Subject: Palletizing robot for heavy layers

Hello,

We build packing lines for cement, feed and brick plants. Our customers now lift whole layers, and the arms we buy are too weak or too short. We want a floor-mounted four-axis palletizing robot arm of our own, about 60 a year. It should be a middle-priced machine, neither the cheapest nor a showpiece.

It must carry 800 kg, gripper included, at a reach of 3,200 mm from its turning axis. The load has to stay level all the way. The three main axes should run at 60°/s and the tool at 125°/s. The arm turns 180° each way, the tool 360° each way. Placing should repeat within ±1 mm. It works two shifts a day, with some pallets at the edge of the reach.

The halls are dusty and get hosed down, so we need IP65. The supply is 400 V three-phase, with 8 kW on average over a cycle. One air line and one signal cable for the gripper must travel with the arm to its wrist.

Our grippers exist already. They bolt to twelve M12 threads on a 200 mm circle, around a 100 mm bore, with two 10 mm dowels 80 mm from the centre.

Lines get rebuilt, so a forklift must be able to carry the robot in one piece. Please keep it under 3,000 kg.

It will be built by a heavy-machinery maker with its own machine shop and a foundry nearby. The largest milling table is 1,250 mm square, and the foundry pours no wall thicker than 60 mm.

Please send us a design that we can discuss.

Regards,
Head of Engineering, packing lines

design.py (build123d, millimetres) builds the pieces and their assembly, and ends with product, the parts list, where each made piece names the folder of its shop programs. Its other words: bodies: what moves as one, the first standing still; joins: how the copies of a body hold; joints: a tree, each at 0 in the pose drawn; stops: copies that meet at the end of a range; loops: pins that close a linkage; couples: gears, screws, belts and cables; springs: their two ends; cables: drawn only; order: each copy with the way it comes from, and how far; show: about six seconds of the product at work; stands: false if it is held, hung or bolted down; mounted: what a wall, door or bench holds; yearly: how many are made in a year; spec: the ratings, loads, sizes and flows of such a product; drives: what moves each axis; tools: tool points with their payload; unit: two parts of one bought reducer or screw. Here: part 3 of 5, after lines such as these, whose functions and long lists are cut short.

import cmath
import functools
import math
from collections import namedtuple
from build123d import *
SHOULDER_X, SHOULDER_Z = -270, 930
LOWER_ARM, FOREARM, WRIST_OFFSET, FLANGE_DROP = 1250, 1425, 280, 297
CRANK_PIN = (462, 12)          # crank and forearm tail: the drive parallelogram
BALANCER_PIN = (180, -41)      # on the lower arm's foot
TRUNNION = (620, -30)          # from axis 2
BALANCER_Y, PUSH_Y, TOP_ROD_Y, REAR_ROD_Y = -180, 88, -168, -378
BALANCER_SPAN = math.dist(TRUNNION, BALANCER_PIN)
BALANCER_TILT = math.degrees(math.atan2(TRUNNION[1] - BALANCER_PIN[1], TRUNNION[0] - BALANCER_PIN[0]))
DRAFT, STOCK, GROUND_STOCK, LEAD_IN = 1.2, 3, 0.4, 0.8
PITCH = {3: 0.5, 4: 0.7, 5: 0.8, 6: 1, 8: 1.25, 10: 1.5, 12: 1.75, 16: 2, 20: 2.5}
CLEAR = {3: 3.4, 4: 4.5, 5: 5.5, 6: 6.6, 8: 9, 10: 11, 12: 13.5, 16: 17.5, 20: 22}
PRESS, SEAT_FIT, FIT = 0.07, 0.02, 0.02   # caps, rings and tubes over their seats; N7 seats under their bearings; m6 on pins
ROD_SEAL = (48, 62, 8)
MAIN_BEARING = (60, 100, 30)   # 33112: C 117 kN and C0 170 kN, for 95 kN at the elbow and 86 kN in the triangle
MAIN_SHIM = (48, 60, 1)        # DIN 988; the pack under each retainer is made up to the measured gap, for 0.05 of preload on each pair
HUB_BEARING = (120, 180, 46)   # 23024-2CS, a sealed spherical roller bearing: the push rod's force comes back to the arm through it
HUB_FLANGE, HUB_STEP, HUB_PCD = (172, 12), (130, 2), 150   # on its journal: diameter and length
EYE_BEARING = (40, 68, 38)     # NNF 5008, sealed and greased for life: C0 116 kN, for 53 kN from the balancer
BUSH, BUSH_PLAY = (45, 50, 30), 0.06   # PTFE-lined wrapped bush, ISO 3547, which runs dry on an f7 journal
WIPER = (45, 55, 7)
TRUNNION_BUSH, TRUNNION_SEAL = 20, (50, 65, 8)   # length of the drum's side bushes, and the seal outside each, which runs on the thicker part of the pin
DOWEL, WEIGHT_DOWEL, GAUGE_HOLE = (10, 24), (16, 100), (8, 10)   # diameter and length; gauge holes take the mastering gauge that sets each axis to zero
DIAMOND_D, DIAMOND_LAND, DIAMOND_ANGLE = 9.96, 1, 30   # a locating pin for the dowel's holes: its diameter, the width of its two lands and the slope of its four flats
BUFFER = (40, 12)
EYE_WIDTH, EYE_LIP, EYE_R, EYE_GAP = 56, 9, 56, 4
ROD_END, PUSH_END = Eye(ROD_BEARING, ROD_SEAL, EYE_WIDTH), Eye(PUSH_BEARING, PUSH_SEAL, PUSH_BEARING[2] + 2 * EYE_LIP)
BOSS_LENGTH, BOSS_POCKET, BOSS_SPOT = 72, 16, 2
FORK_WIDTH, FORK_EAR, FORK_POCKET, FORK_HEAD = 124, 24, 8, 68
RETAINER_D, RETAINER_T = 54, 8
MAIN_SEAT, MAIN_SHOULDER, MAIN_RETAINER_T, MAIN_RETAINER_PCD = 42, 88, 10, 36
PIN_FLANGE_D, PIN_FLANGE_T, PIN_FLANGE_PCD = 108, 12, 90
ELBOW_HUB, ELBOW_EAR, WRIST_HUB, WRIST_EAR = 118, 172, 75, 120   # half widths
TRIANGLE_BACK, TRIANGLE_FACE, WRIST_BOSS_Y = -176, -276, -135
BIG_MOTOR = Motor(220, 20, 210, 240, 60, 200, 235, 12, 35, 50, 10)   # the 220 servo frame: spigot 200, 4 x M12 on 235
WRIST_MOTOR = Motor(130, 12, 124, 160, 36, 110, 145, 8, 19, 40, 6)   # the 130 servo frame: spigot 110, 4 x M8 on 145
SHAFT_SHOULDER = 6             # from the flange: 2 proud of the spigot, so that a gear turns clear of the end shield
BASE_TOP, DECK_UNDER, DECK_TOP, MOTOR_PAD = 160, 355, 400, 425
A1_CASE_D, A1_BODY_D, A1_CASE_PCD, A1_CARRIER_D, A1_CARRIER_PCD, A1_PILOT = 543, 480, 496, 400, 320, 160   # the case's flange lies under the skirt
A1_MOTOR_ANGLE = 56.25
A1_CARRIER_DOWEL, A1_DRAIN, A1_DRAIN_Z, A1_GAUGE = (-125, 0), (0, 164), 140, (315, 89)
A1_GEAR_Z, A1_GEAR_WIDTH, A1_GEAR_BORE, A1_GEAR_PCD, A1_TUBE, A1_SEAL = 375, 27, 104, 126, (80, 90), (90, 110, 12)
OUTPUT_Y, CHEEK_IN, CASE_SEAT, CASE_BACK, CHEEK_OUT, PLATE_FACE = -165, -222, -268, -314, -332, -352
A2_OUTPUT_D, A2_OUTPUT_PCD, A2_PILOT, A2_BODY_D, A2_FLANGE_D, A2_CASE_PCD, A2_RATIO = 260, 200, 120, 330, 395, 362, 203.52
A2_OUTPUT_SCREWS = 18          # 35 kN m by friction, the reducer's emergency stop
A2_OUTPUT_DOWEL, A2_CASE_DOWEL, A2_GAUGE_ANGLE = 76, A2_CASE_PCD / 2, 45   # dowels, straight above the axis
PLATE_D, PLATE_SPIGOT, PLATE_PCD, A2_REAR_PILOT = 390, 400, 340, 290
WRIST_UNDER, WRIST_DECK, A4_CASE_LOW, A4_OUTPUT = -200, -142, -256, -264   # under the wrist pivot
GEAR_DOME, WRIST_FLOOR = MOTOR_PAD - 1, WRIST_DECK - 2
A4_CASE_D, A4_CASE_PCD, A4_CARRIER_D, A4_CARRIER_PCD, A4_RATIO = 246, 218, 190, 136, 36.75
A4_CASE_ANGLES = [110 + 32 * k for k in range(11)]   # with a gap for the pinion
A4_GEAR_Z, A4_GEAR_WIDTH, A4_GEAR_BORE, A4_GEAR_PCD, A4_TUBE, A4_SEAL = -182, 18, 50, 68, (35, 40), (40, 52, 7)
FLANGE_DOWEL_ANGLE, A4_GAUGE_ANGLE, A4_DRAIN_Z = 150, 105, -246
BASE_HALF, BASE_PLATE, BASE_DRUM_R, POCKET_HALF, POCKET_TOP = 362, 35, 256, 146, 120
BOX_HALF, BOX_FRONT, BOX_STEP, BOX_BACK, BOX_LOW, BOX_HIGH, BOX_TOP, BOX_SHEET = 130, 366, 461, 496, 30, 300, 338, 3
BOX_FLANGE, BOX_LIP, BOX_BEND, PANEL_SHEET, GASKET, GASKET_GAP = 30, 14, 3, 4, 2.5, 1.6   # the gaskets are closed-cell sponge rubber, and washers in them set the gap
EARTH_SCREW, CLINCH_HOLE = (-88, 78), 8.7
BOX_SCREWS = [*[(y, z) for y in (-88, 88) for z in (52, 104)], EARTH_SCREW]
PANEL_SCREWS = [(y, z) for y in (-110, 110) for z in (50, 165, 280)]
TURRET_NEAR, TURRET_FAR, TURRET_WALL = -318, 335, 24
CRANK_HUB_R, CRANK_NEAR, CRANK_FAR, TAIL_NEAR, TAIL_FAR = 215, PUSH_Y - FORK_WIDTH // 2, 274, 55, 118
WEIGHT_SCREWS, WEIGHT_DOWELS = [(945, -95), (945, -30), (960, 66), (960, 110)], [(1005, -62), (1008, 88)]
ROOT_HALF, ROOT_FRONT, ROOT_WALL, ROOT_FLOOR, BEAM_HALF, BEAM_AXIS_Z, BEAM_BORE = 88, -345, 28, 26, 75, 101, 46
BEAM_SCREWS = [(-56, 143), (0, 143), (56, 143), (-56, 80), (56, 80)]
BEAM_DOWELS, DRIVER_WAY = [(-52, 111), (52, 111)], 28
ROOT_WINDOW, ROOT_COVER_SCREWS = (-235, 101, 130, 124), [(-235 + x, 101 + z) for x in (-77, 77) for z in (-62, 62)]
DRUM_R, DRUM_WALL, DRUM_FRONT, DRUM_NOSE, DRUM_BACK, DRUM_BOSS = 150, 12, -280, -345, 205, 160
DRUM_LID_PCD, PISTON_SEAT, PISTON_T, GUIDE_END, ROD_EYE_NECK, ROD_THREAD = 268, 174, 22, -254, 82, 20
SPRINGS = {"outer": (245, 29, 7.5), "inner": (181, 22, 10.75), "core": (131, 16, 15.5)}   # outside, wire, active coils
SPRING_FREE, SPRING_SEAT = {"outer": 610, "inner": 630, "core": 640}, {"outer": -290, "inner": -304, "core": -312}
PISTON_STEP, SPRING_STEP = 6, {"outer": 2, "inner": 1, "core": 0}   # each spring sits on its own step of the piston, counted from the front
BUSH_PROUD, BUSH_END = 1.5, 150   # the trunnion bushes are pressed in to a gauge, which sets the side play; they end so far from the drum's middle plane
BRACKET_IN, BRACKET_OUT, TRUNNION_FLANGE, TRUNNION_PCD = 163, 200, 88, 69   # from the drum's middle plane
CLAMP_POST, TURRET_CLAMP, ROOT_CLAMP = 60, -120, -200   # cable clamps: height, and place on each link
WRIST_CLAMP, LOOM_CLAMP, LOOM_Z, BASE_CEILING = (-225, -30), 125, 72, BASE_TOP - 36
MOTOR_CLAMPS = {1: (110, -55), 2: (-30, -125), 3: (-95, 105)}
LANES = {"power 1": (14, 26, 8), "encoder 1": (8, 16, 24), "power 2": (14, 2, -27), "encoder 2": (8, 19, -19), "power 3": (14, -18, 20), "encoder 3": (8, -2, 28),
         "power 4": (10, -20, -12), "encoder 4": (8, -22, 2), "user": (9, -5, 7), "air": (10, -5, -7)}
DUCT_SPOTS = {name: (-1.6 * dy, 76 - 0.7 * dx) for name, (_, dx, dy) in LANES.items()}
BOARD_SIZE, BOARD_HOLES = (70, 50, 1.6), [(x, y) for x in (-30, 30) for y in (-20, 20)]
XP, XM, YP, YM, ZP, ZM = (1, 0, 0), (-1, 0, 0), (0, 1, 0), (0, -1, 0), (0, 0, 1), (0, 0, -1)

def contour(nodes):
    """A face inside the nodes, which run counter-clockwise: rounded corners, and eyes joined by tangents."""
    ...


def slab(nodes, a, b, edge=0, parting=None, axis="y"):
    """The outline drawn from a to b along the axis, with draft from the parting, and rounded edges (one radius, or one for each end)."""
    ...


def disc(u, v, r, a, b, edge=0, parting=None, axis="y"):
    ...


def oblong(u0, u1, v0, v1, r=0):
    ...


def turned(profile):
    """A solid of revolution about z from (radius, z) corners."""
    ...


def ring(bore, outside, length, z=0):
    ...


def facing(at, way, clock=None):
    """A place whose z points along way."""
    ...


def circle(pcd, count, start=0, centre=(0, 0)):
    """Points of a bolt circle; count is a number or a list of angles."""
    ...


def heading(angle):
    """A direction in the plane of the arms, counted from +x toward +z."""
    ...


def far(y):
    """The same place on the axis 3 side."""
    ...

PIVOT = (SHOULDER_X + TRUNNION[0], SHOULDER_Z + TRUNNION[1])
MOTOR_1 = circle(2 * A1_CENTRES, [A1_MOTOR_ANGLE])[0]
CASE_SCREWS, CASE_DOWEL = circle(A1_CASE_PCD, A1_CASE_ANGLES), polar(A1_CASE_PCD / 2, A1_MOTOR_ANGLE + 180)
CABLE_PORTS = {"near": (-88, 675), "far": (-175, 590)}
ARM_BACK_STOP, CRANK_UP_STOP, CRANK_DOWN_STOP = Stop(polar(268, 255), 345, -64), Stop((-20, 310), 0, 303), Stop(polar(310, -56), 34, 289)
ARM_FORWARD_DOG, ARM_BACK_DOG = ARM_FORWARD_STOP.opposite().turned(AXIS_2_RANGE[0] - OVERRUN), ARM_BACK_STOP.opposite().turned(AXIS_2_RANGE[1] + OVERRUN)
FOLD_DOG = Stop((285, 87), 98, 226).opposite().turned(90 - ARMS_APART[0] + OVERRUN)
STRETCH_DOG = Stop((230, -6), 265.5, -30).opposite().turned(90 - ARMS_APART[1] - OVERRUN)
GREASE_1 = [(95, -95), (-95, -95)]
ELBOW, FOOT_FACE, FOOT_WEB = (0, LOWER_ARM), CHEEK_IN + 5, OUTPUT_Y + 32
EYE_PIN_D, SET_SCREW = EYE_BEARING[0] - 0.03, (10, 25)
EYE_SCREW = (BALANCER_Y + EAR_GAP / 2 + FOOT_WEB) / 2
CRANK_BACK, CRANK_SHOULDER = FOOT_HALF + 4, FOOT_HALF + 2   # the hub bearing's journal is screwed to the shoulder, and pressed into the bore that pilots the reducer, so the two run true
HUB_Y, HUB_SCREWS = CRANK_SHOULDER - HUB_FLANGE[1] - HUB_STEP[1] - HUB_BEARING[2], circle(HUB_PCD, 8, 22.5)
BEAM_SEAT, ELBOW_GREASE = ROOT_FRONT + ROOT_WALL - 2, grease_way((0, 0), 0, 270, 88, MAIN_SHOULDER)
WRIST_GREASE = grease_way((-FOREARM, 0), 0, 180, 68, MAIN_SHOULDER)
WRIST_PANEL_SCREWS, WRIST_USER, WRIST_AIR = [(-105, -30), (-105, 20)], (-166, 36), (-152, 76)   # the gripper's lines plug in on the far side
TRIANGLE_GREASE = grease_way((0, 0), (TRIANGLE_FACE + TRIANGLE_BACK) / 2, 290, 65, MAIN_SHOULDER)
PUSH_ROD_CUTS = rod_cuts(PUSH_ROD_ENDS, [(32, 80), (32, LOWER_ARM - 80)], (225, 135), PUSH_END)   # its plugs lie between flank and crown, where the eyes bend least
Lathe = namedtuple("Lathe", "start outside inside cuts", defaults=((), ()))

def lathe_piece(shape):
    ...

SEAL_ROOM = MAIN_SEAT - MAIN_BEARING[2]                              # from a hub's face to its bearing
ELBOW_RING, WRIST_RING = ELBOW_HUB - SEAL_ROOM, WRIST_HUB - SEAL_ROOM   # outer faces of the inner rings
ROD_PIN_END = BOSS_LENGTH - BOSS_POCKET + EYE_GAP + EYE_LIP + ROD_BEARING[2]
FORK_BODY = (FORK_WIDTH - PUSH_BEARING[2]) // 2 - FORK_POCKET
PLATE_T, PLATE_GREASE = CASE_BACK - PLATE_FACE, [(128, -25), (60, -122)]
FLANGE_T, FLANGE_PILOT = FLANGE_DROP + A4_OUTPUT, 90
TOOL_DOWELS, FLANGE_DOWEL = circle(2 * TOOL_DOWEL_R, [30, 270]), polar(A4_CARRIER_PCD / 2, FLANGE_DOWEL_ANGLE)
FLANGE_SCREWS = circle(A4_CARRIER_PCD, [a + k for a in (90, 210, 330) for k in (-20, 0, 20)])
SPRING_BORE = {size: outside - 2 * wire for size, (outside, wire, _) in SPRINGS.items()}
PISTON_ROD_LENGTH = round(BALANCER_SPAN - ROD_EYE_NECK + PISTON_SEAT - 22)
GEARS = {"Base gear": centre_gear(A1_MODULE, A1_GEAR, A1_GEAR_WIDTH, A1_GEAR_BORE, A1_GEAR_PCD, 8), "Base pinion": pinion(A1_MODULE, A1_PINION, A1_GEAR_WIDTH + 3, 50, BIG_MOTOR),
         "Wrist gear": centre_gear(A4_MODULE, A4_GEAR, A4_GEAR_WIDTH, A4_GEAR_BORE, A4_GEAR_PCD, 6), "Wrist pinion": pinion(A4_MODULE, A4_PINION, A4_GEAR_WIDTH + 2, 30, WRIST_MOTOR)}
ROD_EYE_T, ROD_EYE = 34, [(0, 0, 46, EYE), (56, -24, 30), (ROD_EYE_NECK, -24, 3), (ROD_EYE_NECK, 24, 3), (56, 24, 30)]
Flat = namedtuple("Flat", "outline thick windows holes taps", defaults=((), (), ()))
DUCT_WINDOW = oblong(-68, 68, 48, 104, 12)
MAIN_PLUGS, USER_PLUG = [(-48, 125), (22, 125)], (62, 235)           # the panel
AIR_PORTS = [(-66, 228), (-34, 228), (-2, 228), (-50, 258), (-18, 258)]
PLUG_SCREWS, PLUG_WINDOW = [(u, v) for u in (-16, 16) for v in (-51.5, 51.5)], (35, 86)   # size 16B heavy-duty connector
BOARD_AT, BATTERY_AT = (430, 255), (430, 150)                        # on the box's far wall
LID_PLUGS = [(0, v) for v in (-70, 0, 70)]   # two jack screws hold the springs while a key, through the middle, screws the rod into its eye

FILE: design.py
FLATS = {
    "Connector panel": Flat(oblong(-BOX_HALF, BOX_HALF, BOX_LOW, BOX_HIGH, 6), PANEL_SHEET, [oblong(u - PLUG_WINDOW[0] / 2, u + PLUG_WINDOW[0] / 2, v - PLUG_WINDOW[1] / 2, v + PLUG_WINDOW[1] / 2, 3) for u, v in MAIN_PLUGS],
                            [(*p, CLEAR[6]) for p in PANEL_SCREWS], [*[(u + a, v + b, 4, PITCH[4]) for u, v in MAIN_PLUGS for a, b in PLUG_SCREWS], *[(*p, 16, 1.5) for p in AIR_PORTS], (*USER_PLUG, 25, 1.5)]),
    "Panel gasket": Flat(oblong(-BOX_HALF + 6, BOX_HALF - 6, BOX_LOW, BOX_HIGH, 4), GASKET, [oblong(-98, 98, BOX_LOW + 10, BOX_HIGH - 10, 6)], [(*p, 12.5) for p in PANEL_SCREWS]),
    "Duct gasket": Flat(oblong(-102, 102, 36, 120, 6), GASKET, (), [*[(*p, 16.5) for p in BOX_SCREWS], *[(*DUCT_SPOTS[name], d - 0.5) for name, (d, _, _) in LANES.items()]]),   # it grips each cable, and is threaded on before the plugs: loom, gasket and panel are changed as one
    "Box floor": Flat(oblong(BOX_FRONT + BOX_SHEET, BOX_BACK - BOX_SHEET, BOX_SHEET - BOX_HALF, BOX_HALF - BOX_SHEET, BOX_BEND), BOX_SHEET),
    "Box lip": Flat(oblong(BOX_FLANGE - BOX_HALF, BOX_HALF - BOX_FLANGE, 0, BOX_LIP), BOX_SHEET),   # with the shell's flanges, two of them frame the panel's seat
    "Forearm cover": Flat(oblong(ROOT_WINDOW[0] - 88, ROOT_WINDOW[0] + 88, ROOT_WINDOW[1] - 74, ROOT_WINDOW[1] + 74, 12), 3, (), [(*p, CLEAR[6]) for p in ROOT_COVER_SCREWS]),
    "Wrist panel": Flat([(-125, -42, 6), (-93, -42, 6), (-93, 94, 6), (-172, 94, 6), (-188, 56, 6), (-188, 14, 6)], PANEL_SHEET, (), [(*p, CLEAR[6]) for p in WRIST_PANEL_SCREWS], [(*WRIST_USER, 25, 1.5), (*WRIST_AIR, 16, 1.5)]),
    "Drum lid": Flat([(0, 0, DRUM_R)], 10, (), [(*p, 10) for p in circle(DRUM_LID_PCD, 6)], [(*p, 25, 1.5) for p in LID_PLUGS]),
}


def flat_piece(flat):
    with BuildPart() as piece:
        with BuildSketch():
            add(contour(flat.outline))
            for window in flat.windows:
                add(contour(window), mode=Mode.SUBTRACT)
            for u, v, d, *_ in (*flat.holes, *flat.taps):
                with Locations((u, v)):
                    Circle(d / 2, mode=Mode.SUBTRACT)
        extrude(amount=flat.thick)
    return piece.part


def make_connector_panel(): return flat_piece(FLATS["Connector panel"])
def make_panel_gasket(): return flat_piece(FLATS["Panel gasket"])
def make_duct_gasket(): return flat_piece(FLATS["Duct gasket"])
def make_box_floor(): return flat_piece(FLATS["Box floor"])
def make_box_lip(): return flat_piece(FLATS["Box lip"])
def make_forearm_cover(): return flat_piece(FLATS["Forearm cover"])
def make_wrist_panel(): return flat_piece(FLATS["Wrist panel"])
def make_drum_lid(): return flat_piece(FLATS["Drum lid"])


BOARD_STUDS = [(BOARD_AT[0] + u, BOARD_AT[1] + v) for u, v in BOARD_HOLES]
BATTERY_SCREWS = [(BATTERY_AT[0], BATTERY_AT[1] + v) for v in (-36, 36)]


def make_box_shell():
    t, r = BOX_SHEET, BOX_BEND
    with BuildPart() as shell:
        add(slab(oblong(BOX_FRONT, BOX_BACK, -BOX_HALF, BOX_HALF, r + t), BOX_LOW, BOX_TOP, axis="z"))
        add(slab(oblong(BOX_FRONT + t, BOX_BACK - t, t - BOX_HALF, BOX_HALF - t, r), 0, 400, axis="z"), mode=Mode.SUBTRACT)
        add(slab(oblong(BOX_STEP, 600, BOX_FLANGE - BOX_HALF, BOX_HALF - BOX_FLANGE), 0, 400, axis="z"), mode=Mode.SUBTRACT)
        add(slab(oblong(BOX_STEP, 600, BOX_HIGH, 400), -200, 200), mode=Mode.SUBTRACT)
        add(slab(DUCT_WINDOW, BOX_FRONT - 1, BOX_FRONT + t + 1, axis="x"), mode=Mode.SUBTRACT)
        add([disc(*p, CLEAR[8] / 2, BOX_FRONT - 1, BOX_FRONT + t + 1, axis="x") for p in BOX_SCREWS], mode=Mode.SUBTRACT)
        add([disc(*p, CLINCH_HOLE / 2, BOX_BACK - t - 1, BOX_BACK + 1, axis="x") for p in PANEL_SCREWS], mode=Mode.SUBTRACT)
        add([disc(*p, 1.5, BOX_HALF - t - 1, BOX_HALF + 1) for p in BOARD_STUDS + BATTERY_SCREWS], mode=Mode.SUBTRACT)
    return shell.part


ROOF_FROM, ROOF_TO, ROOF_HALF = BOX_FRONT + BOX_SHEET, BOX_BACK - BOX_SHEET, BOX_HALF - BOX_SHEET


def make_box_roof():
    t, r = BOX_SHEET, BOX_BEND
    section = [(ROOF_FROM, BOX_TOP - t, 0), (BOX_STEP - t, BOX_TOP - t, r), (BOX_STEP - t, BOX_HIGH - t, r + t), (ROOF_TO, BOX_HIGH - t, 0), (ROOF_TO, BOX_HIGH, 0), (BOX_STEP, BOX_HIGH, r), (BOX_STEP, BOX_TOP, r + t), (ROOF_FROM, BOX_TOP, 0)]
    with BuildPart() as roof:
        add(slab(section, -ROOF_HALF, ROOF_HALF))
        add(slab(oblong(ROOF_FROM, ROOF_TO, -ROOF_HALF, ROOF_HALF, r), 0, 400, axis="z"), mode=Mode.INTERSECT)
    return roof.part


def make_battery_board():
    return flat_piece(Flat(oblong(-BOARD_SIZE[0] / 2, BOARD_SIZE[0] / 2, -BOARD_SIZE[1] / 2, BOARD_SIZE[1] / 2), BOARD_SIZE[2], (), [(*p, 3.2) for p in BOARD_HOLES]))


PISTON_FACE = round(ROD_EYE_NECK - BALANCER_SPAN + PISTON_ROD_LENGTH + 22, 1)
SPRING_LENGTH = {size: PISTON_FACE + PISTON_STEP * SPRING_STEP[size] - SPRING_SEAT[size] for size in SPRINGS}


def make_outer_spring(): return ring(SPRING_BORE["outer"], SPRINGS["outer"][0], SPRING_LENGTH["outer"])
def make_inner_spring(): return ring(SPRING_BORE["inner"], SPRINGS["inner"][0], SPRING_LENGTH["inner"])
def make_core_spring(): return ring(SPRING_BORE["core"], SPRINGS["core"][0], SPRING_LENGTH["core"])


# ================================================================ bought parts
def bored(solid, holes):
    """holes: (x, y, d, z from, z to)."""
    with BuildPart() as part:
        add(solid)
        add([Pos(x, y, min(a, b)) * Solid.make_cylinder(d / 2, abs(b - a)) for x, y, d, a, b in holes], mode=Mode.SUBTRACT)
    return part.part


def tapped(spots, d, a, b):
    return [{"male": False, "d": d, "pitch": PITCH[d], "from": [x, y, a], "to": [x, y, b]} for x, y in spots]


def keyed(solid, key, top, deep):
    with BuildPart() as screw:
        add(solid)
        with BuildSketch(Plane.XY.offset(top)):
            RegularPolygon(key / 2, 6, major_radius=False)
        extrude(amount=-deep, mode=Mode.SUBTRACT)
    return screw.part


KEYS = {3: 2.5, 4: 3, 5: 4, 6: 5, 8: 6, 10: 8, 12: 10, 16: 14, 20: 17}
HEADS = {3: 5.5, 4: 7, 5: 8.5, 6: 10, 8: 13, 10: 16, 12: 18, 16: 24, 20: 30}


def make_screw(kind, d, length):
    r, tip = d / 2, [(0, -length), (d / 2 - 0.5, -length), (d / 2, 0.5 - length)]
    if kind == "ISO4762":
        return keyed(turned([*tip, (r, 0), (HEADS[d] / 2, 0), (HEADS[d] / 2, 0.9 * d), (HEADS[d] / 2 - 0.1 * d, d), (0, d)]), KEYS[d], d, 0.55 * d)
    if kind == "ISO10642":
        return keyed(turned([*tip, (r, -0.62 * d), (1.12 * d, 0), (0, 0)]), {6: 4, 8: 5, 12: 8}[d], 0, 0.44 * d)
    if kind == "ISO4026":
        return keyed(turned([*tip, (r, 0), (0, 0)]), d / 2, 0, 0.4 * d)
    return turned([*tip, (r, 0), (0, 0)])


def dowel_seat(spot, face, inward):
    """The slip fit for a dowel, as a hole for bored()."""
    return (*spot, DOWEL[0] + 0.03, face, face + inward * (DOWEL[1] / 2 + 1))


def o_groove(bore, z, up):
    """For a 3 mm O-ring, in a face at z that looks up (1) or down (-1)."""
    return ring(bore - 1, bore + 7.4, 2.3, z - 2.3 * (up > 0))


def make_o_ring(bore):
    return Solid.make_torus(bore / 2 + 1.5, 1.5)


def motor_rooms(m):
    """Inside a servo motor: (radius, z from, z to) of stator, brake and encoder."""
    return (0.43 * m.body, m.plate + 14, 0.68 * m.length), (0.34 * m.body, 0.76 * m.length, 0.93 * m.length), (0.19 * m.body, m.length + 8, m.length + 0.7 * m.cap)


def motor_sockets(m):
    """Where the power and the encoder lead leave their angled plugs."""
    return [(m.body / 2 + 0.1 * m.body, side * 0.14 * m.body, 0.52 * m.length) for side in (-1, 1)]


def make_motor_case(m):
    half, notch, end = m.body / 2, m.pcd / 2 * math.sqrt(0.5) - 1.15 * m.screw, m.length
    section = [(sx * u, sy * v, 2) for sx, sy, turn in ((1, 1, 1), (-1, 1, -1), (-1, -1, 1), (1, -1, -1)) for u, v in [(half, notch), (notch, notch), (notch, half)][::turn]]
    with BuildPart() as case:
        add(slab(oblong(-m.flange / 2, m.flange / 2, -m.flange / 2, m.flange / 2, 0.07 * m.flange), 0, m.plate, (0, 2), axis="z"))
        add(ring(0, m.spigot - 0.04, 4, -4))
        add(slab(section, m.plate, end, (0, 1.5), axis="z"))
        with PolarLocations(0, 4):
            with Locations(*[(half, k * half, (m.plate + 0.9 * end) / 2) for k in (-0.42, -0.3, 0.3, 0.42)]):
                Box(6, 0.06 * half, 0.9 * end - m.plate - 8, mode=Mode.SUBTRACT)                 # cooling grooves
        add(ring(m.body - 3, 2 * m.body, 1.5, 0.91 * end), mode=Mode.SUBTRACT)                    # seam of the end shield
        add(slab(oblong(-0.27 * m.body, 0.27 * m.body, -0.27 * m.body, 0.27 * m.body, 0.12 * m.body), end, end + 0.4 * m.cap, (0, 2), axis="z"))
        add(disc(0, 0, 0.255 * m.body, end, end + m.cap, (0, 4), axis="z"))                       # encoder cap
        with PolarLocations(0.29 * m.body, 4, 45):
            add(disc(0, 0, 0.045 * m.body, end, end + 0.7 * m.cap, axis="z"))
        for x, y, z in motor_sockets(m):
            add(slab(oblong(half - 4, x + 0.07 * m.body, y - 0.08 * m.body, y + 0.08 * m.body, 4), z, z + 0.24 * end, axis="z"))
        add([ring(0, 2 * r, b - a, a) for r, a, b in motor_rooms(m)], mode=Mode.SUBTRACT)
        add(ring(0, m.shaft + 10.2, end + 14, -5), mode=Mode.SUBTRACT)
        add(o_groove(m.spigot + 2, 0, -1), mode=Mode.SUBTRACT)
    shield = [(sx * u, sy * v, 0.05 * m.body, end - 4, end) for sx in (-1, 1) for sy in (-1, 1) for u, v in ((half - 11, notch - 11), (notch - 11, half - 11))]
    return bored(case.part, [(x, y, CLEAR[m.screw], -1, m.plate) for x, y in circle(m.pcd, 4, 45)] + shield)


def make_motor_stator(m):
    r, a, b = motor_rooms(m)[0]
    return ring(1.3 * r + 1.6, 2 * r, b - a, a)


def make_motor_brake(m):
    r, a, b = motor_rooms(m)[1]
    return ring(m.shaft + 10.4, 2 * r, b - a, a)


def make_motor_encoder(m):
    r, a, b = motor_rooms(m)[2]
    return ring(12.4, 2 * r, b - a, a)


def make_motor_rotor(m):
    (r, a, b), shaft, tip = motor_rooms(m)[0], m.shaft / 2, -m.shaft_length
    with BuildPart() as rotor:
        add(turned([(0, tip), (shaft - 0.8, tip), (shaft, tip + 0.8), (shaft, -SHAFT_SHOULDER), (shaft + 5, -SHAFT_SHOULDER), (shaft + 5, a + 8), (0.65 * r, a + 8), (0.65 * r, b - 8), (shaft + 5, b - 8),
                    (shaft + 5, m.length + 6), (6, m.length + 6), (6, m.length + 0.6 * m.cap), (0, m.length + 0.6 * m.cap)]))
        add(slab(oblong(shaft - 3, shaft + 2.7, -m.key / 2 + 0.02, m.key / 2 - 0.02), tip + 4, -10, axis="z"))   # its parallel key
    return bored(rotor.part, [(0, 0, shaft_screw(m), tip, tip + 28)])


def shaft_screw(m):
    return 12 if m is BIG_MOTOR else 6


# Shoulder reducer: z = 0 is the output face, z points outward.
A2_BODY_Z, A2_FLANGE_Z, A2_BACK_Z, A2_BOLT_Z, A2_CASE_BOLT_Z = OUTPUT_Y - CHEEK_IN + 4, OUTPUT_Y - CASE_SEAT, OUTPUT_Y - CASE_BACK, 132, 132
A2_RINGS = (226, 298)


def make_shoulder_case():
    with BuildPart() as case:
        add(lathe_piece(Lathe(A2_BODY_Z, [(A2_BODY_D - 0.04, A2_FLANGE_Z - A2_BODY_Z), (A2_FLANGE_D, A2_BACK_Z - A2_FLANGE_Z), (A2_REAR_PILOT - 0.05, 3)], [(A2_OUTPUT_D + 0.4, 12), (280.4, A2_BACK_Z - A2_BODY_Z - 9)])))
        add(o_groove(A2_RINGS[1], A2_BACK_Z, 1), mode=Mode.SUBTRACT)
    return bored(case.part, [h for x, y in circle(A2_CASE_PCD, 12, 15) for h in ((x, y, CLEAR[16], A2_FLANGE_Z, A2_BACK_Z), (x, y, 26, A2_CASE_BOLT_Z, A2_BACK_Z))] + [(x, y, 12, A2_BACK_Z - 26, A2_BACK_Z) for x, y in circle(PLATE_PCD, 6)]
                 + [dowel_seat((0, A2_CASE_DOWEL), A2_FLANGE_Z, 1)])


def make_shoulder_carrier():
    with BuildPart() as carrier:
        add(lathe_piece(Lathe(-7, [(A2_PILOT - 0.04, 7), (A2_OUTPUT_D, A2_BODY_Z + 12.2), (280, A2_BACK_Z - A2_BODY_Z - 13.2)], [(0, 47), (56, A2_BACK_Z - 41)])))
        add(o_groove(A2_RINGS[0], 0, -1), mode=Mode.SUBTRACT)
    return bored(carrier.part, [h for x, y in circle(A2_OUTPUT_PCD, A2_OUTPUT_SCREWS, 90) for h in ((x, y, CLEAR[16], 0, A2_BACK_Z), (x, y, 26, A2_BOLT_Z, A2_BACK_Z))] + [dowel_seat((0, A2_OUTPUT_DOWEL), 0, 1)])


A2_SHAFT_TIP, A2_INPUT_WEB = OUTPUT_Y - PLATE_FACE - BIG_MOTOR.shaft_length, 16


def make_shoulder_input_gear():
    """Keyed on the motor's shaft, and drawn against its end by one screw."""
    m, socket = BIG_MOTOR, BIG_MOTOR.shaft_length - SHAFT_SHOULDER
    with BuildPart() as gear:
        add(lathe_piece(Lathe(41, [(55, A2_SHAFT_TIP + socket - 41)], [(22, A2_SHAFT_TIP - A2_INPUT_WEB - 41), (CLEAR[12], A2_INPUT_WEB), (m.shaft, socket)])))
        add(slab(oblong(0, m.shaft / 2 + 3, -m.key / 2, m.key / 2), A2_SHAFT_TIP + 2, A2_SHAFT_TIP + socket, axis="z"), mode=Mode.SUBTRACT)
    return gear.part


# Hollow reducers of axes 1 and 4, in place along z.
A1_CASE_LOW, A1_BOLT_Z, A1_RINGS, A4_RING = 186, 328, (182, 350, 450), 195   # rings: inside and outside the carrier's screws, inside the cases'


def make_base_case():
    with BuildPart() as case:
        add(lathe_piece(Lathe(A1_CASE_LOW, [(A1_BODY_D - 4, 54), (A1_BODY_D, DECK_UNDER - A1_CASE_LOW - 94), (A1_CASE_D - 0.06, 40)], [(A1_CARRIER_D + 0.4, DECK_UNDER - A1_CASE_LOW)])))
        add(ring(A1_CARRIER_D, A1_CARRIER_D + 24.4, 30.2, A1_CASE_LOW + 29.9), mode=Mode.SUBTRACT)
        add(o_groove(A1_RINGS[2], DECK_UNDER, 1), mode=Mode.SUBTRACT)
    return bored(case.part, [(x, y, 16, DECK_UNDER - 36, DECK_UNDER) for x, y in CASE_SCREWS] + [dowel_seat(CASE_DOWEL, DECK_UNDER, -1)])


def make_base_carrier():
    with BuildPart() as carrier:
        add(lathe_piece(Lathe(BASE_TOP - 9, [(A1_PILOT - 0.04, 9), (A1_CARRIER_D, DECK_UNDER - BASE_TOP - 6)], [(A1_TUBE[1], 50), (150.2, 98.9), (190.2, 20.2), (150.2, DECK_UNDER - BASE_TOP - 166.1)])))
        add(ring(A1_CARRIER_D - 2, A1_CARRIER_D + 24, 30, A1_CASE_LOW + 30))
        add([o_groove(bore, BASE_TOP, -1) for bore in A1_RINGS[:2]], mode=Mode.SUBTRACT)
    return bored(carrier.part, [h for x, y in circle(A1_CARRIER_PCD, 12, 15) for h in ((x, y, CLEAR[16], BASE_TOP, DECK_UNDER), (x, y, 26, A1_BOLT_Z, DECK_UNDER))]
                 + [dowel_seat(A1_CARRIER_DOWEL, BASE_TOP, 1), (*A1_DRAIN, 8, BASE_TOP, DECK_UNDER)])


def make_base_input_sleeve():
    return bored(lathe_piece(Lathe(202, [(150, 98), (190, 20), (150, A1_GEAR_Z - 320), (A1_GEAR_BORE - 0.03, 8)], [(96, A1_GEAR_Z - 194)])), [(x, y, 8, A1_GEAR_Z - 18, A1_GEAR_Z) for x, y in circle(A1_GEAR_PCD, 6)])


def make_wrist_case():
    with BuildPart() as case:
        add(lathe_piece(Lathe(A4_CASE_LOW, [(A4_CASE_D - 0.06, WRIST_UNDER - A4_CASE_LOW)], [(A4_CARRIER_D + 0.4, WRIST_UNDER - A4_CASE_LOW)])))
        add(ring(A4_CARRIER_D, A4_CARRIER_D + 10.4, 16.2, A4_CASE_LOW + 19.9), mode=Mode.SUBTRACT)
        add(o_groove(A4_RING, WRIST_UNDER, 1), mode=Mode.SUBTRACT)
        add(disc(0, A4_DRAIN_Z, 5, A4_CARRIER_D / 2 - 1, A4_CASE_D / 2), mode=Mode.SUBTRACT)   # grease outlet
    return bored(case.part, [h for x, y in circle(A4_CASE_PCD, A4_CASE_ANGLES) for h in ((x, y, CLEAR[10], A4_CASE_LOW, WRIST_UNDER), (x, y, 17, A4_CASE_LOW, A4_CASE_LOW + 11))])


def make_wrist_carrier():
    solid = lathe_piece(Lathe(A4_OUTPUT - 5, [(FLANGE_PILOT - 0.03, 5), (A4_CARRIER_D, WRIST_UNDER - A4_OUTPUT - 2)], [(A4_TUBE[1], 29), (82.2, 12.9), (100.2, 10.2), (82.2, WRIST_UNDER - A4_OUTPUT - 49.1)]))
    solid += ring(A4_CARRIER_D - 2, A4_CARRIER_D + 10, 16, A4_CASE_LOW + 20)
    return bored(solid, [(x, y, 10, A4_OUTPUT, A4_OUTPUT + 24) for x, y in FLANGE_SCREWS] + [dowel_seat(FLANGE_DOWEL, A4_OUTPUT, 1)])


def make_wrist_input_sleeve():
    return bored(lathe_piece(Lathe(-239, [(82, 12), (100, 10), (82, A4_GEAR_Z + 217), (A4_GEAR_BORE - 0.03, 6)], [(44, A4_GEAR_Z + 245)])), [(x, y, 6, A4_GEAR_Z - 14, A4_GEAR_Z) for x, y in circle(A4_GEAR_PCD, 6)])


def raceway(size, shift):
    """The line between a bearing's rings: a V for a matched pair or a cylindrical bearing, a cone for one tapered bearing, a ridge for the spherical one."""
    r, width = (size[0] + size[1]) / 4 + shift, size[2]
    if size is HUB_BEARING:
        return [(r - 1, 0), (r + 4, width / 2), (r - 1, width)]
    return [(r + 3, 0), (r + 0.5, width)] if size is MAIN_BEARING else [(r + 1.5, 0), (r, width / 2), (r + 1.5, width)]


def make_inner_ring(size):
    return turned([(size[0] / 2, 0.8), (size[0] / 2 + 0.8, 0), *raceway(size, -0.03), (size[0] / 2 + 0.8, size[2]), (size[0] / 2, size[2] - 0.8)])


def make_outer_ring(size):
    return turned([(size[1] / 2, 0.8), (size[1] / 2 - 0.8, 0), *raceway(size, 0.03), (size[1] / 2 - 0.8, size[2]), (size[1] / 2, size[2] - 0.8)])


def make_seal(size):
    (r, outer), width = (size[0] / 2, size[1] / 2), size[2]
    return turned([(r + 1, 0), (outer, 0), (outer, width), (outer - 1.5, width), (outer - 1.5, 2), (r + 2.5, 2), (r + 2.5, width - 1), (r + 1, width - 1), (r, width - 3)])


def make_bush(length=BUSH[2]):
    """Its bore as fitted, H9."""
    return ring(BUSH[0] + 0.02, BUSH[1] + PRESS, length)


def make_shim():
    return ring(MAIN_SHIM[0], MAIN_SHIM[1] - 0.1, MAIN_SHIM[2])


def make_buffer():
    return turned([(0, -10), (4, -10), (4, 0), (BUFFER[0] / 2, 0), (BUFFER[0] / 2, BUFFER[1] - 4), (BUFFER[0] / 2 - 3, BUFFER[1]), (0, BUFFER[1])])


def make_grommet():
    return turned([(16, -3), (29, -3), (29, 0), (24, 0), (24, TURRET_WALL), (26, TURRET_WALL), (24, TURRET_WALL + 4), (16, TURRET_WALL + 4)])


def make_main_plug():
    with BuildPart() as plug:
        add(slab(oblong(-21.5, 21.5, -57, 57, 4), 0, 5, axis="z"))
        add(slab(oblong(-21.5, 21.5, -46, 46, 5), 5, 29, axis="z"))
        add(slab(oblong(-17, 17, -42, 42, 3), -18, 0, axis="z"))
        add(slab(oblong(-17, 17, -42, 42, 3), 12, 29, axis="z"), mode=Mode.SUBTRACT)
    return bored(plug.part, [(u, v, CLEAR[4], 0, 5) for u, v in PLUG_SCREWS])


def make_port(thread, across):
    """A panel fitting with its plug or cap on."""
    with BuildPart() as port:
        with BuildSketch():
            RegularPolygon(across / 2, 6, major_radius=False)
        extrude(amount=8)
        add(ring(0, across - 2, 10, 8))
        add(ring(0, thread, 14, -14))
    return port.part


def make_standoff():
    with BuildPart() as post:
        with BuildSketch():
            RegularPolygon(2.75, 6, major_radius=False)
        extrude(amount=10)
        add(ring(0, 3, 3, -3))
    return bored(post.part, [(0, 0, 3, 3, 10)])


def make_battery():
    with BuildPart() as pack:
        add(slab(oblong(-17, 17, -42, 42, 3), 0, 3, axis="z"))
        add(slab(oblong(-17, 17, -29, 29, 3), 3, 19, (0, 2), axis="z"))
    return bored(pack.part, [(0, v, CLEAR[3], 0, 3) for v in (-36, 36)])


def make_washer(bore, outside):
    return ring(bore, outside, GASKET_GAP)


def make_clinch_nut():
    return turned([(3, -0.9), (CLINCH_HOLE / 2, -0.9), (CLINCH_HOLE / 2, 0), (5.5, 0), (5.5, 4), (3, 4)])


def make_lid_plug():
    return keyed(turned([(0, -10), (12.5, -10), (12.5, 0), (15, 0), (15, 3), (0, 3)]), 12, 3, 7)


def make_cable_clamp(bore=30, post=CLAMP_POST):
    """Its loop lies across x."""
    with BuildPart() as clamp:
        add(turned([(0, -10), (4, -10), (4, 0), (7, 0), (7, post - bore / 2 - 1), (0, post - bore / 2 - 1)]))
        with BuildSketch(Plane.YZ.shift_origin((0, 0, post))):
            Circle(bore / 2 + 5)
            Circle(bore / 2, mode=Mode.SUBTRACT)
        extrude(amount=8, both=True)
    return clamp.part


def make_dowel(size):
    return lathe_piece(Lathe(0, [size]))


def make_diamond_pin():
    """A round shank, and a head that bears only on its two lands, toward +y and -y."""
    half, slope = DOWEL[1] / 2, math.tan(math.radians(DIAMOND_ANGLE))
    waist = (DIAMOND_LAND + slope * math.sqrt(DIAMOND_D ** 2 - DIAMOND_LAND ** 2)) / 2
    with BuildPart() as pin:
        add(ring(0, DIAMOND_D, DOWEL[1], 0))
        with BuildSketch(Plane.XY.offset(half)):
            Circle(DOWEL[0])
            Polygon((waist, 0), (0, waist / slope), (-waist, 0), (0, -waist / slope), align=None, mode=Mode.SUBTRACT)
        extrude(amount=half, mode=Mode.SUBTRACT)
    return pin.part


# ================================================================ where each copy stands, and in which order it goes in
PLACES, BODIES, JOINS, ORDER = {}, {}, [], []
SHOULDER = Pos(SHOULDER_X, 0, SHOULDER_Z)
AT_ELBOW = SHOULDER * Pos(0, 0, LOWER_ARM)
AT_WRIST = AT_ELBOW * Pos(-FOREARM, 0, 0)
AT_AXIS_4 = AT_WRIST * Pos(-WRIST_OFFSET, 0, 0)
AT_DRUM = SHOULDER * Pos(TRUNNION[0], BALANCER_Y, TRUNNION[1]) * Rot(0, 90 - BALANCER_TILT, 0)
DRUM_AXIS = (math.cos(math.radians(BALANCER_TILT)), 0, math.sin(math.radians(BALANCER_TILT)))
HERE = Location()


def put(name, body, *places):
    """Books copies of a piece on a body, and gives their names."""
    known = PLACES.setdefault(name, [])
    names = [f"{name}-{len(known) + k + 1}" for k in range(len(places))]
    known.extend(places)
    BODIES.setdefault(body, []).extend(names)
    return names


def join(a, b, how="press"):
    JOINS.extend([p, q, how] for p in a for q in b)


def step(copies, way=None, travel=0, **more):
    return {"put": copies, **({"from": list(way), "travel": travel} if way else {}), **more}


def group(name, *steps):
    ORDER.append({"group": name, "steps": list(steps)})
    return ["@" + name]


def then(*steps):
    ORDER.extend(steps)


def on_y(frame, spot, y, way, clock=None):
    return frame * facing((spot[0], y, spot[1]), way, clock)


def spots(frame, points, z):
    return [frame * Pos(x, y, z) for x, y in points]


def opposite(way):
    return tuple(-v for v in way)


def point(frame, x, y, z):
    return [round(v, 2) for v in (frame * Pos(x, y, z)).position]


def servo(size, body, rotor_body, frame):
    """A motor's parts, its O-ring and its four screws; z = 0 of the frame is its flange."""
    m = BIG_MOTOR if size == "Motor" else WRIST_MOTOR
    fixed = [put(f"{size} {part}", body, frame)[0] for part in ("case", "stator", "brake", "encoder")]
    rotor = put(f"{size} rotor", rotor_body, frame)
    screws = put("Screw M12x35" if m is BIG_MOTOR else "Screw M8x25", body, *spots(frame, circle(m.pcd, 4, 45), m.plate))
    return fixed, rotor, put(f"O-ring {m.spigot + 2}", body, frame * Pos(0, 0, 1.15)), screws


def dowel(link, body, frame, size=DOWEL, name="Dowel"):
    """Pressed into the link, with its middle at z = 0 of the frame."""
    copy = put(name, body, frame * Pos(0, 0, -size[1] / 2))
    join(link, copy)
    return copy


def diamond_pin(link, body, frame):
    """It clocks what a pilot or a round dowel centres: z of the frame points to its head, and x along the line from that centre, where it is relieved."""
    pin = put("Diamond pin", body, frame * Pos(0, 0, -DOWEL[1] / 2))
    join(link, pin, "glue")   # turned to its line by hand, and set with anaerobic retaining compound
    return pin


def pivot_plugs(body, frame, cuts):
    """A step for each grease way among the cuts."""
    ways = [c for c in cuts if c.kind == "tap through" and c.d == 6 and not c.way[1]]
    return [step(put("Pivot plug", body, frame * facing(c.at, opposite(c.way), YP) * Pos(0, 0, -1)), opposite(c.way), 12) for c in ways]


def buffers(body, frame, *stops, centre=(0, 0)):
    return [step(put("Buffer", body, frame * stop.place(centre)), heading(stop.angle), 14) for stop in stops]

def rod_bearing(frame, z, pin_body, rod_body, rod, kind="Rod"):
    """Bearing and seal in a rod's eye, whose lip begins at z of the frame and which opens toward +z."""
    inner, outer = put(f"{kind} bearing cone", pin_body, frame * Pos(0, 0, z + EYE_LIP)), put(f"{kind} bearing cup", rod_body, frame * Pos(0, 0, z + EYE_LIP))
    seal = put(f"{kind} seal", rod_body, frame * Pos(0, 0, z + EYE_LIP - ROD_SEAL[2]))
    join(rod, outer + seal)
    return inner, outer, seal


def rod_pivot(frame, way, boss, boss_body, rod, rod_body, boss_cap):
    """An overhung pin; z = 0 of the frame is the boss's outer face, and z points along way to the rod. Gives the steps for the rod's bench and for the robot."""
    eye, back = BOSS_LENGTH + EYE_GAP, opposite(way)
    inner, outer, seal = rod_bearing(frame, eye, boss_body, rod_body, rod)
    pin, spacer = put("Rod pin", boss_body, frame * Pos(0, 0, BOSS_POCKET)), put("Rod spacer", boss_body, frame * Pos(0, 0, BOSS_LENGTH + BOSS_SPOT))
    end = BOSS_POCKET + ROD_PIN_END
    washer, screw = put("Retainer", boss_body, frame * Pos(0, 0, end)), put("Sunk screw M12x30", boss_body, frame * Pos(0, 0, end + RETAINER_T))
    eye_cap, head_cap = put("Eye cap", rod_body, frame * Pos(0, 0, eye + EYE_WIDTH)), put(boss_cap, boss_body, frame * Rot(180, 0, 0))
    join(pin, boss + inner)
    join(rod, eye_cap, "glue"), join(boss, head_cap, "glue" if boss_cap == "Eye cap" else "press")   # medium-strength anaerobic retaining compound, on bare, degreased seats
    return ([step(seal, way, 70), step(inner + outer, way, 60), step(spacer, back, 20)],
            [step(pin, back, 130), step(washer, way, 20), step(screw, way, 40), step(eye_cap, way, 15), step(head_cap, back, 15)])


def fork_pivot(frame, fork, fork_body, rod):
    """A pin through both ears of a fork; z = 0 of the frame is the near ear's face."""
    eye, back = (FORK_WIDTH - PUSH_END.width) / 2, (FORK_WIDTH + PUSH_END.width) / 2
    inner, outer, seal = rod_bearing(frame, eye, fork_body, "push rod", rod, "Push")
    carrier, second = put("Seal ring", "push rod", frame * Pos(0, 0, back - EYE_LIP)), put("Push seal", "push rod", frame * Pos(0, 0, back) * Rot(180, 0, 0))
    pin, collar = put("Fork pin", fork_body, frame * Pos(0, 0, FORK_POCKET)), put("Fork sleeve", fork_body, frame * Pos(0, 0, FORK_WIDTH - FORK_POCKET - FORK_BODY))
    washer, screw = put("Fork retainer", fork_body, frame * Pos(0, 0, FORK_WIDTH - FORK_POCKET)), put("Sunk screw M12x30", fork_body, frame * Pos(0, 0, FORK_WIDTH))
    join(pin, fork + inner), join(carrier, rod + second)
    return ([step(seal, YP, 85), step(inner + outer, YP, 75), step(carrier, YP, 20), step(second, YP, 20)],
            [step(collar, YP, 45), step(pin, YM, 120), step(washer, YP, 20), step(screw, YP, 40)])


def main_hub(frame, spot, near, away, hub, hub_body, pin, pin_body, sealed):
    """Two tapered roller bearings back to back in a hub from y = near to away; nothing stands between the cones, so the pin's shims set them."""
    steps = []
    for face, out in ((near, YM), (away, YP)):
        place = on_y(frame, spot, face - out[1] * SEAL_ROOM, opposite(out))
        inner, outer = put("Main bearing cone", pin_body, place), put("Main bearing cup", hub_body, place)
        join(hub, outer), join(pin, inner)
        steps.append(step(inner + outer, out, 50))
        if out in sealed:
            seal = put("Main seal", hub_body, on_y(frame, spot, face - out[1], opposite(out)))
            join(hub, seal)
            steps.append(step(seal, out, 20))
    return steps


def main_pin_ends(frame, body, ear, end):
    """The screws of a main pin's flange, and the steps for its shims and its retainer."""
    flange, washer = on_y(frame, (0, 0), ear - STOCK + PIN_FLANGE_T, YP), on_y(frame, (0, 0), end, YM)
    return (put("Screw M8x25", body, *spots(flange, circle(PIN_FLANGE_PCD, 4, 45), 0)),
            [step(put("Shim", body, washer * Pos(0, 0, -MAIN_SHIM[2])), YM, 25), step(put("Main retainer", body, washer), YM, 25),
             step(put("Sunk screw M8x25", body, *spots(washer, circle(MAIN_RETAINER_PCD, 3), MAIN_RETAINER_T)), YM, 35)])


def driven_gear(name, turn, sleeve_body, gear_z, pcd, screw_name):
    """A centre gear and its screws, turned so that its teeth mesh with the pinion's."""
    gear = GEARS[name]
    return put(name, sleeve_body, turn * Pos(0, 0, gear_z)), put(screw_name, sleeve_body, *spots(turn, circle(pcd, 6), gear_z + gear.width))


# ---------------------------------------------------------------- axis 1
base = put("Base", "base", HERE)
case_1, carrier_1, sleeve_1 = put("Base reducer case", "turret", HERE), put("Base reducer carrier", "base", HERE), put("Base reducer input", "gear 1", Rot(0, 0, A1_MOTOR_ANGLE))
gear_1, gear_1_screws = driven_gear("Base gear", Rot(0, 0, A1_MOTOR_ANGLE), "gear 1", A1_GEAR_Z, A1_GEAR_PCD, "Sunk screw M8x40")
tube_1, turret = put("Base cable tube", "base", Pos(0, 0, BASE_TOP - 9)), put("Turret", "turret", HERE)
seal_1 = put("Base tube seal", "turret", Pos(0, 0, GEAR_DOME) * Rot(180, 0, 0))
AT_MOTOR_1 = Pos(*MOTOR_1, MOTOR_PAD) * Rot(0, 0, A1_MOTOR_ANGLE - 90)
motor_1, rotor_1, ring_1, motor_1_screws = servo("Motor", "turret", "rotor 1", AT_MOTOR_1)
PINION_1_Z = -BIG_MOTOR.shaft_length - 1
pinion_1 = put("Base pinion", "rotor 1", AT_MOTOR_1 * Pos(0, 0, PINION_1_Z))
under_pinion_1 = AT_MOTOR_1 * Pos(0, 0, PINION_1_Z) * Rot(180, 0, 0)
grommets = [put("Grommet", "turret", on_y(HERE, CABLE_PORTS[side], y, way)) for side, y, way in (("near", TURRET_NEAR, YP), ("far", TURRET_FAR, YM))]
join(carrier_1, tube_1), join(turret, seal_1), join(turret, grommets[0] + grommets[1], "snap")
base_group = group("base", step(base), step(put("Loom clamp", "base", Pos(LOOM_CLAMP, 0, BASE_CEILING) * Rot(180, 0, 0)), ZM, 130),
                   step(put("Grease plug", "base", on_y(HERE, (A1_DRAIN[0], A1_DRAIN_Z), BASE_DRUM_R - 2, YP)), YP, 20), step(diamond_pin(base, "base", Pos(*A1_CARRIER_DOWEL, BASE_TOP)), ZP, 20))
turret_group = group("turret", step(turret), step(diamond_pin(turret, "turret", facing((*CASE_DOWEL, DECK_UNDER), ZM, (*CASE_DOWEL, 0))), ZM, 25),
                     *[step(diamond_pin(turret, "turret", on_y(SHOULDER, (0, A2_CASE_DOWEL), y, out, ZP)), out, 80) for y, out in ((CASE_SEAT, YM), (far(CASE_SEAT), YP))],
                     *buffers("turret", SHOULDER, CRANK_UP_STOP, CRANK_DOWN_STOP))
case_1_screws, OVERHUNG = put("Screw M16x70", "turret", *spots(HERE, CASE_SCREWS, DECK_TOP - 3)), (8, 14)   # two have a cheek or a bracket 340 above them, and come in from the back
CLAMP_ANGLES = {axis: math.degrees(math.atan2(y, x)) for axis, (x, y) in MOTOR_CLAMPS.items()}
then(step(base_group), step([put(f"O-ring {bore}", "base", Pos(0, 0, BASE_TOP + 1.15))[0] for bore in A1_RINGS[:2]], ZP, 20), step(carrier_1 + case_1 + sleeve_1, ZP, 40),
     step(put("Screw M16x200", "base", *spots(HERE, circle(A1_CARRIER_PCD, 12, 15), A1_BOLT_Z)), ZP, 240), step(tube_1, ZP, 250), step(gear_1, ZP, 70), step(gear_1_screws, ZP, 55),
     step(put(f"O-ring {A1_RINGS[2]}", "turret", Pos(0, 0, DECK_UNDER - 1.15)), ZP, 90), step(turret_group, ZP, 110),
     step([s for k, s in enumerate(case_1_screws) if k not in OVERHUNG], ZP, 950), step([case_1_screws[k] for k in OVERHUNG], path=[[0, 0, 110], [700, 0, 0]]), step(seal_1, ZP, 30),
     step(put("Grease plug", "turret", *spots(HERE, GREASE_1, GEAR_DOME)), ZP, 20), step(grommets[0], YM, 35), step(grommets[1], YP, 35),
     step(put("Cable clamp", "turret", Pos(TURRET_CLAMP, 0, GEAR_DOME), *[Pos(*p, GEAR_DOME) * Rot(0, 0, CLAMP_ANGLES[axis]) for axis, p in MOTOR_CLAMPS.items()]), ZP, 20))
drive_1 = group("axis 1 motor", step(motor_1 + rotor_1), step(ring_1, ZM, 60), step(pinion_1, ZM, 55), step(put("Retainer", "rotor 1", under_pinion_1), ZM, 15),
                step(put("Sunk screw M12x30", "rotor 1", under_pinion_1 * Pos(0, 0, RETAINER_T)), ZM, 35))
then(step(drive_1, ZP, 420), step(motor_1_screws, ZP, 240))

# ---------------------------------------------------------------- lower arm and crank
lower_arm, crank = put("Lower arm", "lower arm", SHOULDER), put("Crank", "crank", SHOULDER)
AT_ROD_EYE = on_y(SHOULDER, BALANCER_PIN, BALANCER_Y + ROD_EYE_T / 2, YM, DRUM_AXIS)
rod_eye, AT_EYE_BEARING = put("Rod eye", "piston", AT_ROD_EYE), AT_ROD_EYE * Pos(0, 0, (ROD_EYE_T - EYE_BEARING[2]) / 2)
eye_outer, eye_inner = put("Eye bearing outer ring", "piston", AT_EYE_BEARING), put("Eye bearing inner ring", "lower arm", AT_EYE_BEARING)
eye_pin = put("Eye pin", "lower arm", on_y(SHOULDER, BALANCER_PIN, FOOT_WEB, YM))
eye_screw = put("Set screw", "lower arm", SHOULDER * facing((BALANCER_PIN[0] + EYE_PIN_D / 2 + SET_SCREW[1], EYE_SCREW, BALANCER_PIN[1]), XP))
hub_journal, AT_HUB_BEARING = put("Hub journal", "crank", on_y(SHOULDER, (0, 0), CRANK_SHOULDER, YP)), on_y(SHOULDER, (0, 0), HUB_Y, YP)
hub_screws = put("Sunk screw M8x25", "crank", *[on_y(SHOULDER, p, CRANK_SHOULDER - HUB_FLANGE[1], YM) for p in HUB_SCREWS])
hub_outer, hub_inner = put("Hub bearing outer ring", "lower arm", AT_HUB_BEARING), put("Hub bearing inner ring", "crank", AT_HUB_BEARING)
join(rod_eye, eye_outer), join(hub_journal, crank + hub_inner)
eye_group = group("rod eye", step(rod_eye), step(eye_outer + eye_inner, YM, 45))
crank_group = group("crank", step(crank), step(hub_journal, YM, 40), step(hub_screws, YM, 70), step(hub_outer + hub_inner, YM, 55),
                    step(diamond_pin(crank, "crank", on_y(SHOULDER, (0, A2_OUTPUT_DOWEL), far(OUTPUT_Y), YP, ZP)), YP, 60),
                    *[step(dowel(crank, "crank", on_y(SHOULDER, p, (TAIL_NEAR + TAIL_FAR) / 2, YP), WEIGHT_DOWEL, "Weight dowel"), YP, 90) for p in WEIGHT_DOWELS])
arm_group = group("lower arm and crank", step(lower_arm), step(eye_group, DRUM_AXIS, 160), step(eye_pin, path=[[0, 86, 0], [120, 0, 0]]), step(eye_screw, XP, 35),
                  step(diamond_pin(lower_arm, "lower arm", on_y(SHOULDER, (0, A2_OUTPUT_DOWEL), OUTPUT_Y, YM, ZP)), YM, 60),
                  *buffers("lower arm", SHOULDER, ARM_FORWARD_DOG, ARM_BACK_DOG, FOLD_DOG), *buffers("lower arm", SHOULDER, STRETCH_DOG, centre=ELBOW), step(crank_group, YP, 75))
then(step(arm_group, path=[[0, 0, 100], [25, 0, 50], [0, 0, 400]]))


def shoulder_drive(axis, y, out, link):
    """Reducer, plate and motor of axis 2 or 3."""
    frame, plate_frame = on_y(SHOULDER, (0, 0), y(OUTPUT_Y), out, XP if out == YM else XM), on_y(SHOULDER, (0, 0), y(CASE_BACK), out)
    case, carrier = put("Shoulder reducer case", "turret", frame), put("Shoulder reducer carrier", link, frame)
    gear = put("Shoulder reducer input", f"rotor {axis}", on_y(SHOULDER, (0, 0), y(OUTPUT_Y), out))
    motor, rotor, motor_ring, motor_screws = servo("Motor", "turret", f"rotor {axis}", plate_frame * Pos(0, 0, PLATE_T))
    reducer = group(f"axis {axis} reducer", step(case + carrier), step(put(f"O-ring {A2_RINGS[0]}", link, frame * Pos(0, 0, 1.15)), opposite(out), 20))
    drive = group(f"axis {axis} motor", step(motor + rotor), step(motor_ring, opposite(out), 60), step(gear, opposite(out), 55),
                  step(put("Screw M12x35", f"rotor {axis}", frame * Pos(0, 0, A2_SHAFT_TIP - A2_INPUT_WEB) * Rot(180, 0, 0)), opposite(out), 120))
    then(step(reducer, out, 200), step(put("Screw M16x55", "turret", *spots(frame, circle(A2_CASE_PCD, 12, 15), A2_CASE_BOLT_Z)), out, 100),
         step(put("Screw M16x160", link, *spots(frame, circle(A2_OUTPUT_PCD, A2_OUTPUT_SCREWS, 90), A2_BOLT_Z)), out, 200),
         step(put(f"O-ring {A2_RINGS[1]}", "turret", plate_frame * Pos(0, 0, -1.15)), out, 50), step(put("Motor plate", "turret", plate_frame), out, 50),
         step(put("Sunk screw M12x60", "turret", *spots(plate_frame, circle(PLATE_PCD, 6), PLATE_T)), out, 70), step(put("Grease plug", "turret", *spots(plate_frame, PLATE_GREASE, PLATE_T)), out, 20),
         step(drive, out, 160), step(motor_screws, out, 240))
    return motor, rotor, case, gear


motor_2, rotor_2, case_2, input_2 = shoulder_drive(2, lambda y: y, YM, "lower arm")
motor_3, rotor_3, case_3, input_3 = shoulder_drive(3, far, YP, "crank")

# ---------------------------------------------------------------- forearm, elbow, triangle and push rod
root, beam, triangle = put("Forearm root", "forearm", AT_ELBOW), put("Forearm beam", "forearm", AT_ELBOW), put("Elbow triangle", "triangle", AT_ELBOW)
elbow_pin, wrist_pin = put("Elbow pin", "lower arm", on_y(AT_ELBOW, (0, 0), ELBOW_EAR - STOCK, YM)), put("Wrist pin", "wrist", on_y(AT_WRIST, (0, 0), WRIST_EAR - STOCK, YM))
beam_screws = put("Screw M16x55", "forearm", *[AT_ELBOW * facing((BEAM_SEAT, *p), XP) for p in BEAM_SCREWS])
AT_COVER = on_y(AT_ELBOW, (0, 0), ROOT_HALF + 3, YM)
forearm = group("forearm", step(beam), *[step(pin(beam, "forearm", AT_ELBOW * facing((ROOT_FRONT, *p), XP)), XP, 30) for pin, p in zip((dowel, diamond_pin), BEAM_DOWELS)], step(root, XP, 30), step(beam_screws, XP, 920),
                step(put("Cable clamp", "forearm", AT_ELBOW * Pos(ROOT_CLAMP, 0, ROOT_FLOOR)), path=[[0, 0, 30], [0, 220, 0]]),
                *main_hub(AT_ELBOW, (0, 0), -ELBOW_HUB, ELBOW_HUB, root, "forearm", elbow_pin, "lower arm", (YM, YP)),
                *main_hub(AT_WRIST, (0, 0), -WRIST_HUB, WRIST_HUB, beam, "forearm", wrist_pin, "wrist", (YM, YP)), *pivot_plugs("forearm", AT_ELBOW, [ELBOW_GREASE, WRIST_GREASE]))
triangle_group = group("triangle", step(triangle), *main_hub(AT_ELBOW, (0, 0), TRIANGLE_FACE, TRIANGLE_BACK, triangle, "triangle", elbow_pin, "lower arm", (YP,)), *pivot_plugs("triangle", AT_ELBOW, [TRIANGLE_GREASE]))
flange_screws, closing = main_pin_ends(AT_ELBOW, "lower arm", ELBOW_EAR, TRIANGLE_FACE + SEAL_ROOM)
elbow_cap = put("Elbow cap", "triangle", on_y(AT_ELBOW, (0, 0), TRIANGLE_FACE, YM))
join(triangle, elbow_cap)
then(step(forearm, ZP, 220), step(put("Elbow sleeve", "lower arm", on_y(AT_ELBOW, (0, 0), -ELBOW_RING, YM)), YM, 90), step(elbow_pin, YP, 450), step(flange_screws, YP, 35),
     step(triangle_group, YM, 100), *closing, step(elbow_cap, YM, 20))
AT_PUSH_ROD = SHOULDER * Pos(CRANK_PIN[0], PUSH_Y, CRANK_PIN[1])
push_rod = put("Push rod", "push rod", AT_PUSH_ROD)
low_bench, low_steps = fork_pivot(on_y(SHOULDER, CRANK_PIN, CRANK_NEAR, YP), crank, "crank", push_rod)
high_bench, high_steps = fork_pivot(on_y(AT_ELBOW, CRANK_PIN, CRANK_NEAR, YP), root, "forearm", push_rod)
then(step(group("push rod", step(push_rod), *low_bench, *high_bench, *pivot_plugs("push rod", AT_PUSH_ROD, PUSH_ROD_CUTS)), path=[[130, 0, 0], [0, 0, 220], [300, 0, 0]]), *low_steps, *high_steps)

# ---------------------------------------------------------------- balancer
drum = put("Balancer drum", "drum", AT_DRUM)
nose_bushes = put("Bush", "drum", AT_DRUM * Pos(0, 0, DRUM_NOSE + WIPER[2] + 2), AT_DRUM * Pos(0, 0, GUIDE_END - 2 - BUSH[2]))
wiper = put("Wiper", "drum", AT_DRUM * Pos(0, 0, DRUM_NOSE + WIPER[2]) * Rot(180, 0, 0))
side_bushes = put("Trunnion bush", "drum", *[on_y(AT_DRUM, (0, 0), -way[1] * BUSH_END, way) for way in (YP, YM)])
side_seals = put("Trunnion seal", "drum", *[on_y(AT_DRUM, (0, 0), out[1] * (DRUM_BOSS - BUSH_PROUD - TRUNNION_SEAL[2]), out) for out in (YM, YP)])   # lips outward, against the hose
springs = [put(f"{size.title()} spring", "drum", AT_DRUM * Pos(0, 0, SPRING_SEAT[size]))[0] for size in SPRINGS]
ROD_START = ROD_EYE_NECK - BALANCER_SPAN
AT_PISTON = AT_DRUM * Pos(0, 0, ROD_START + PISTON_ROD_LENGTH + 22)
piston_rod, piston = put("Piston rod", "piston", AT_DRUM * Pos(0, 0, ROD_START)), put("Piston", "piston", AT_PISTON)
join(drum, nose_bushes + side_bushes + side_seals + wiper)
plunger = group("plunger", step(piston_rod), step(piston, DRUM_AXIS, 30), step(put("Screw M20x60", "piston", AT_PISTON * Pos(0, 0, 6)), DRUM_AXIS, 80),
                step(put("Stud M20x60", "piston", AT_DRUM * Pos(0, 0, ROD_START + 31)), opposite(DRUM_AXIS), 40))
balancer = group("balancer", step(drum), step(nose_bushes[1:], opposite(DRUM_AXIS), 100), step(nose_bushes[:1], opposite(DRUM_AXIS), 50), step(wiper, opposite(DRUM_AXIS), 20), step(side_bushes[:1], YM, 40), step(side_bushes[1:], YP, 40), step(side_seals[:1], YM, 20), step(side_seals[1:], YP, 20),
                 step(springs, DRUM_AXIS, 530), step(plunger, DRUM_AXIS, 660), step(put("Drum lid", "drum", AT_DRUM * Pos(0, 0, DRUM_BACK)), DRUM_AXIS, 30),   # bedded on flange sealant
                 step(put("Screw M8x25", "drum", *spots(AT_DRUM, circle(DRUM_LID_PCD, 6), DRUM_BACK + 10)), DRUM_AXIS, 35))
then(step(balancer, DRUM_AXIS, 560))
for way in (YM, YP):
    frame = on_y(HERE, PIVOT, BALANCER_Y + way[1] * (BRACKET_OUT - 14), opposite(way), ZP)
    route = [[0, -80, 0]] if way == YM else [[0, 85, 0], [0, 0, -160], [300, 0, 0]]
    then(step(put("Trunnion pin", "turret", frame), path=route), step(put("Sunk screw M8x25", "turret", *[place * Rot(180, 0, 0) for place in spots(frame, circle(TRUNNION_PCD, 3), -10)]), path=route))
trunnion_cap = put("Trunnion cap", "turret", on_y(HERE, PIVOT, BALANCER_Y - BRACKET_OUT, YM))
join(turret, trunnion_cap)
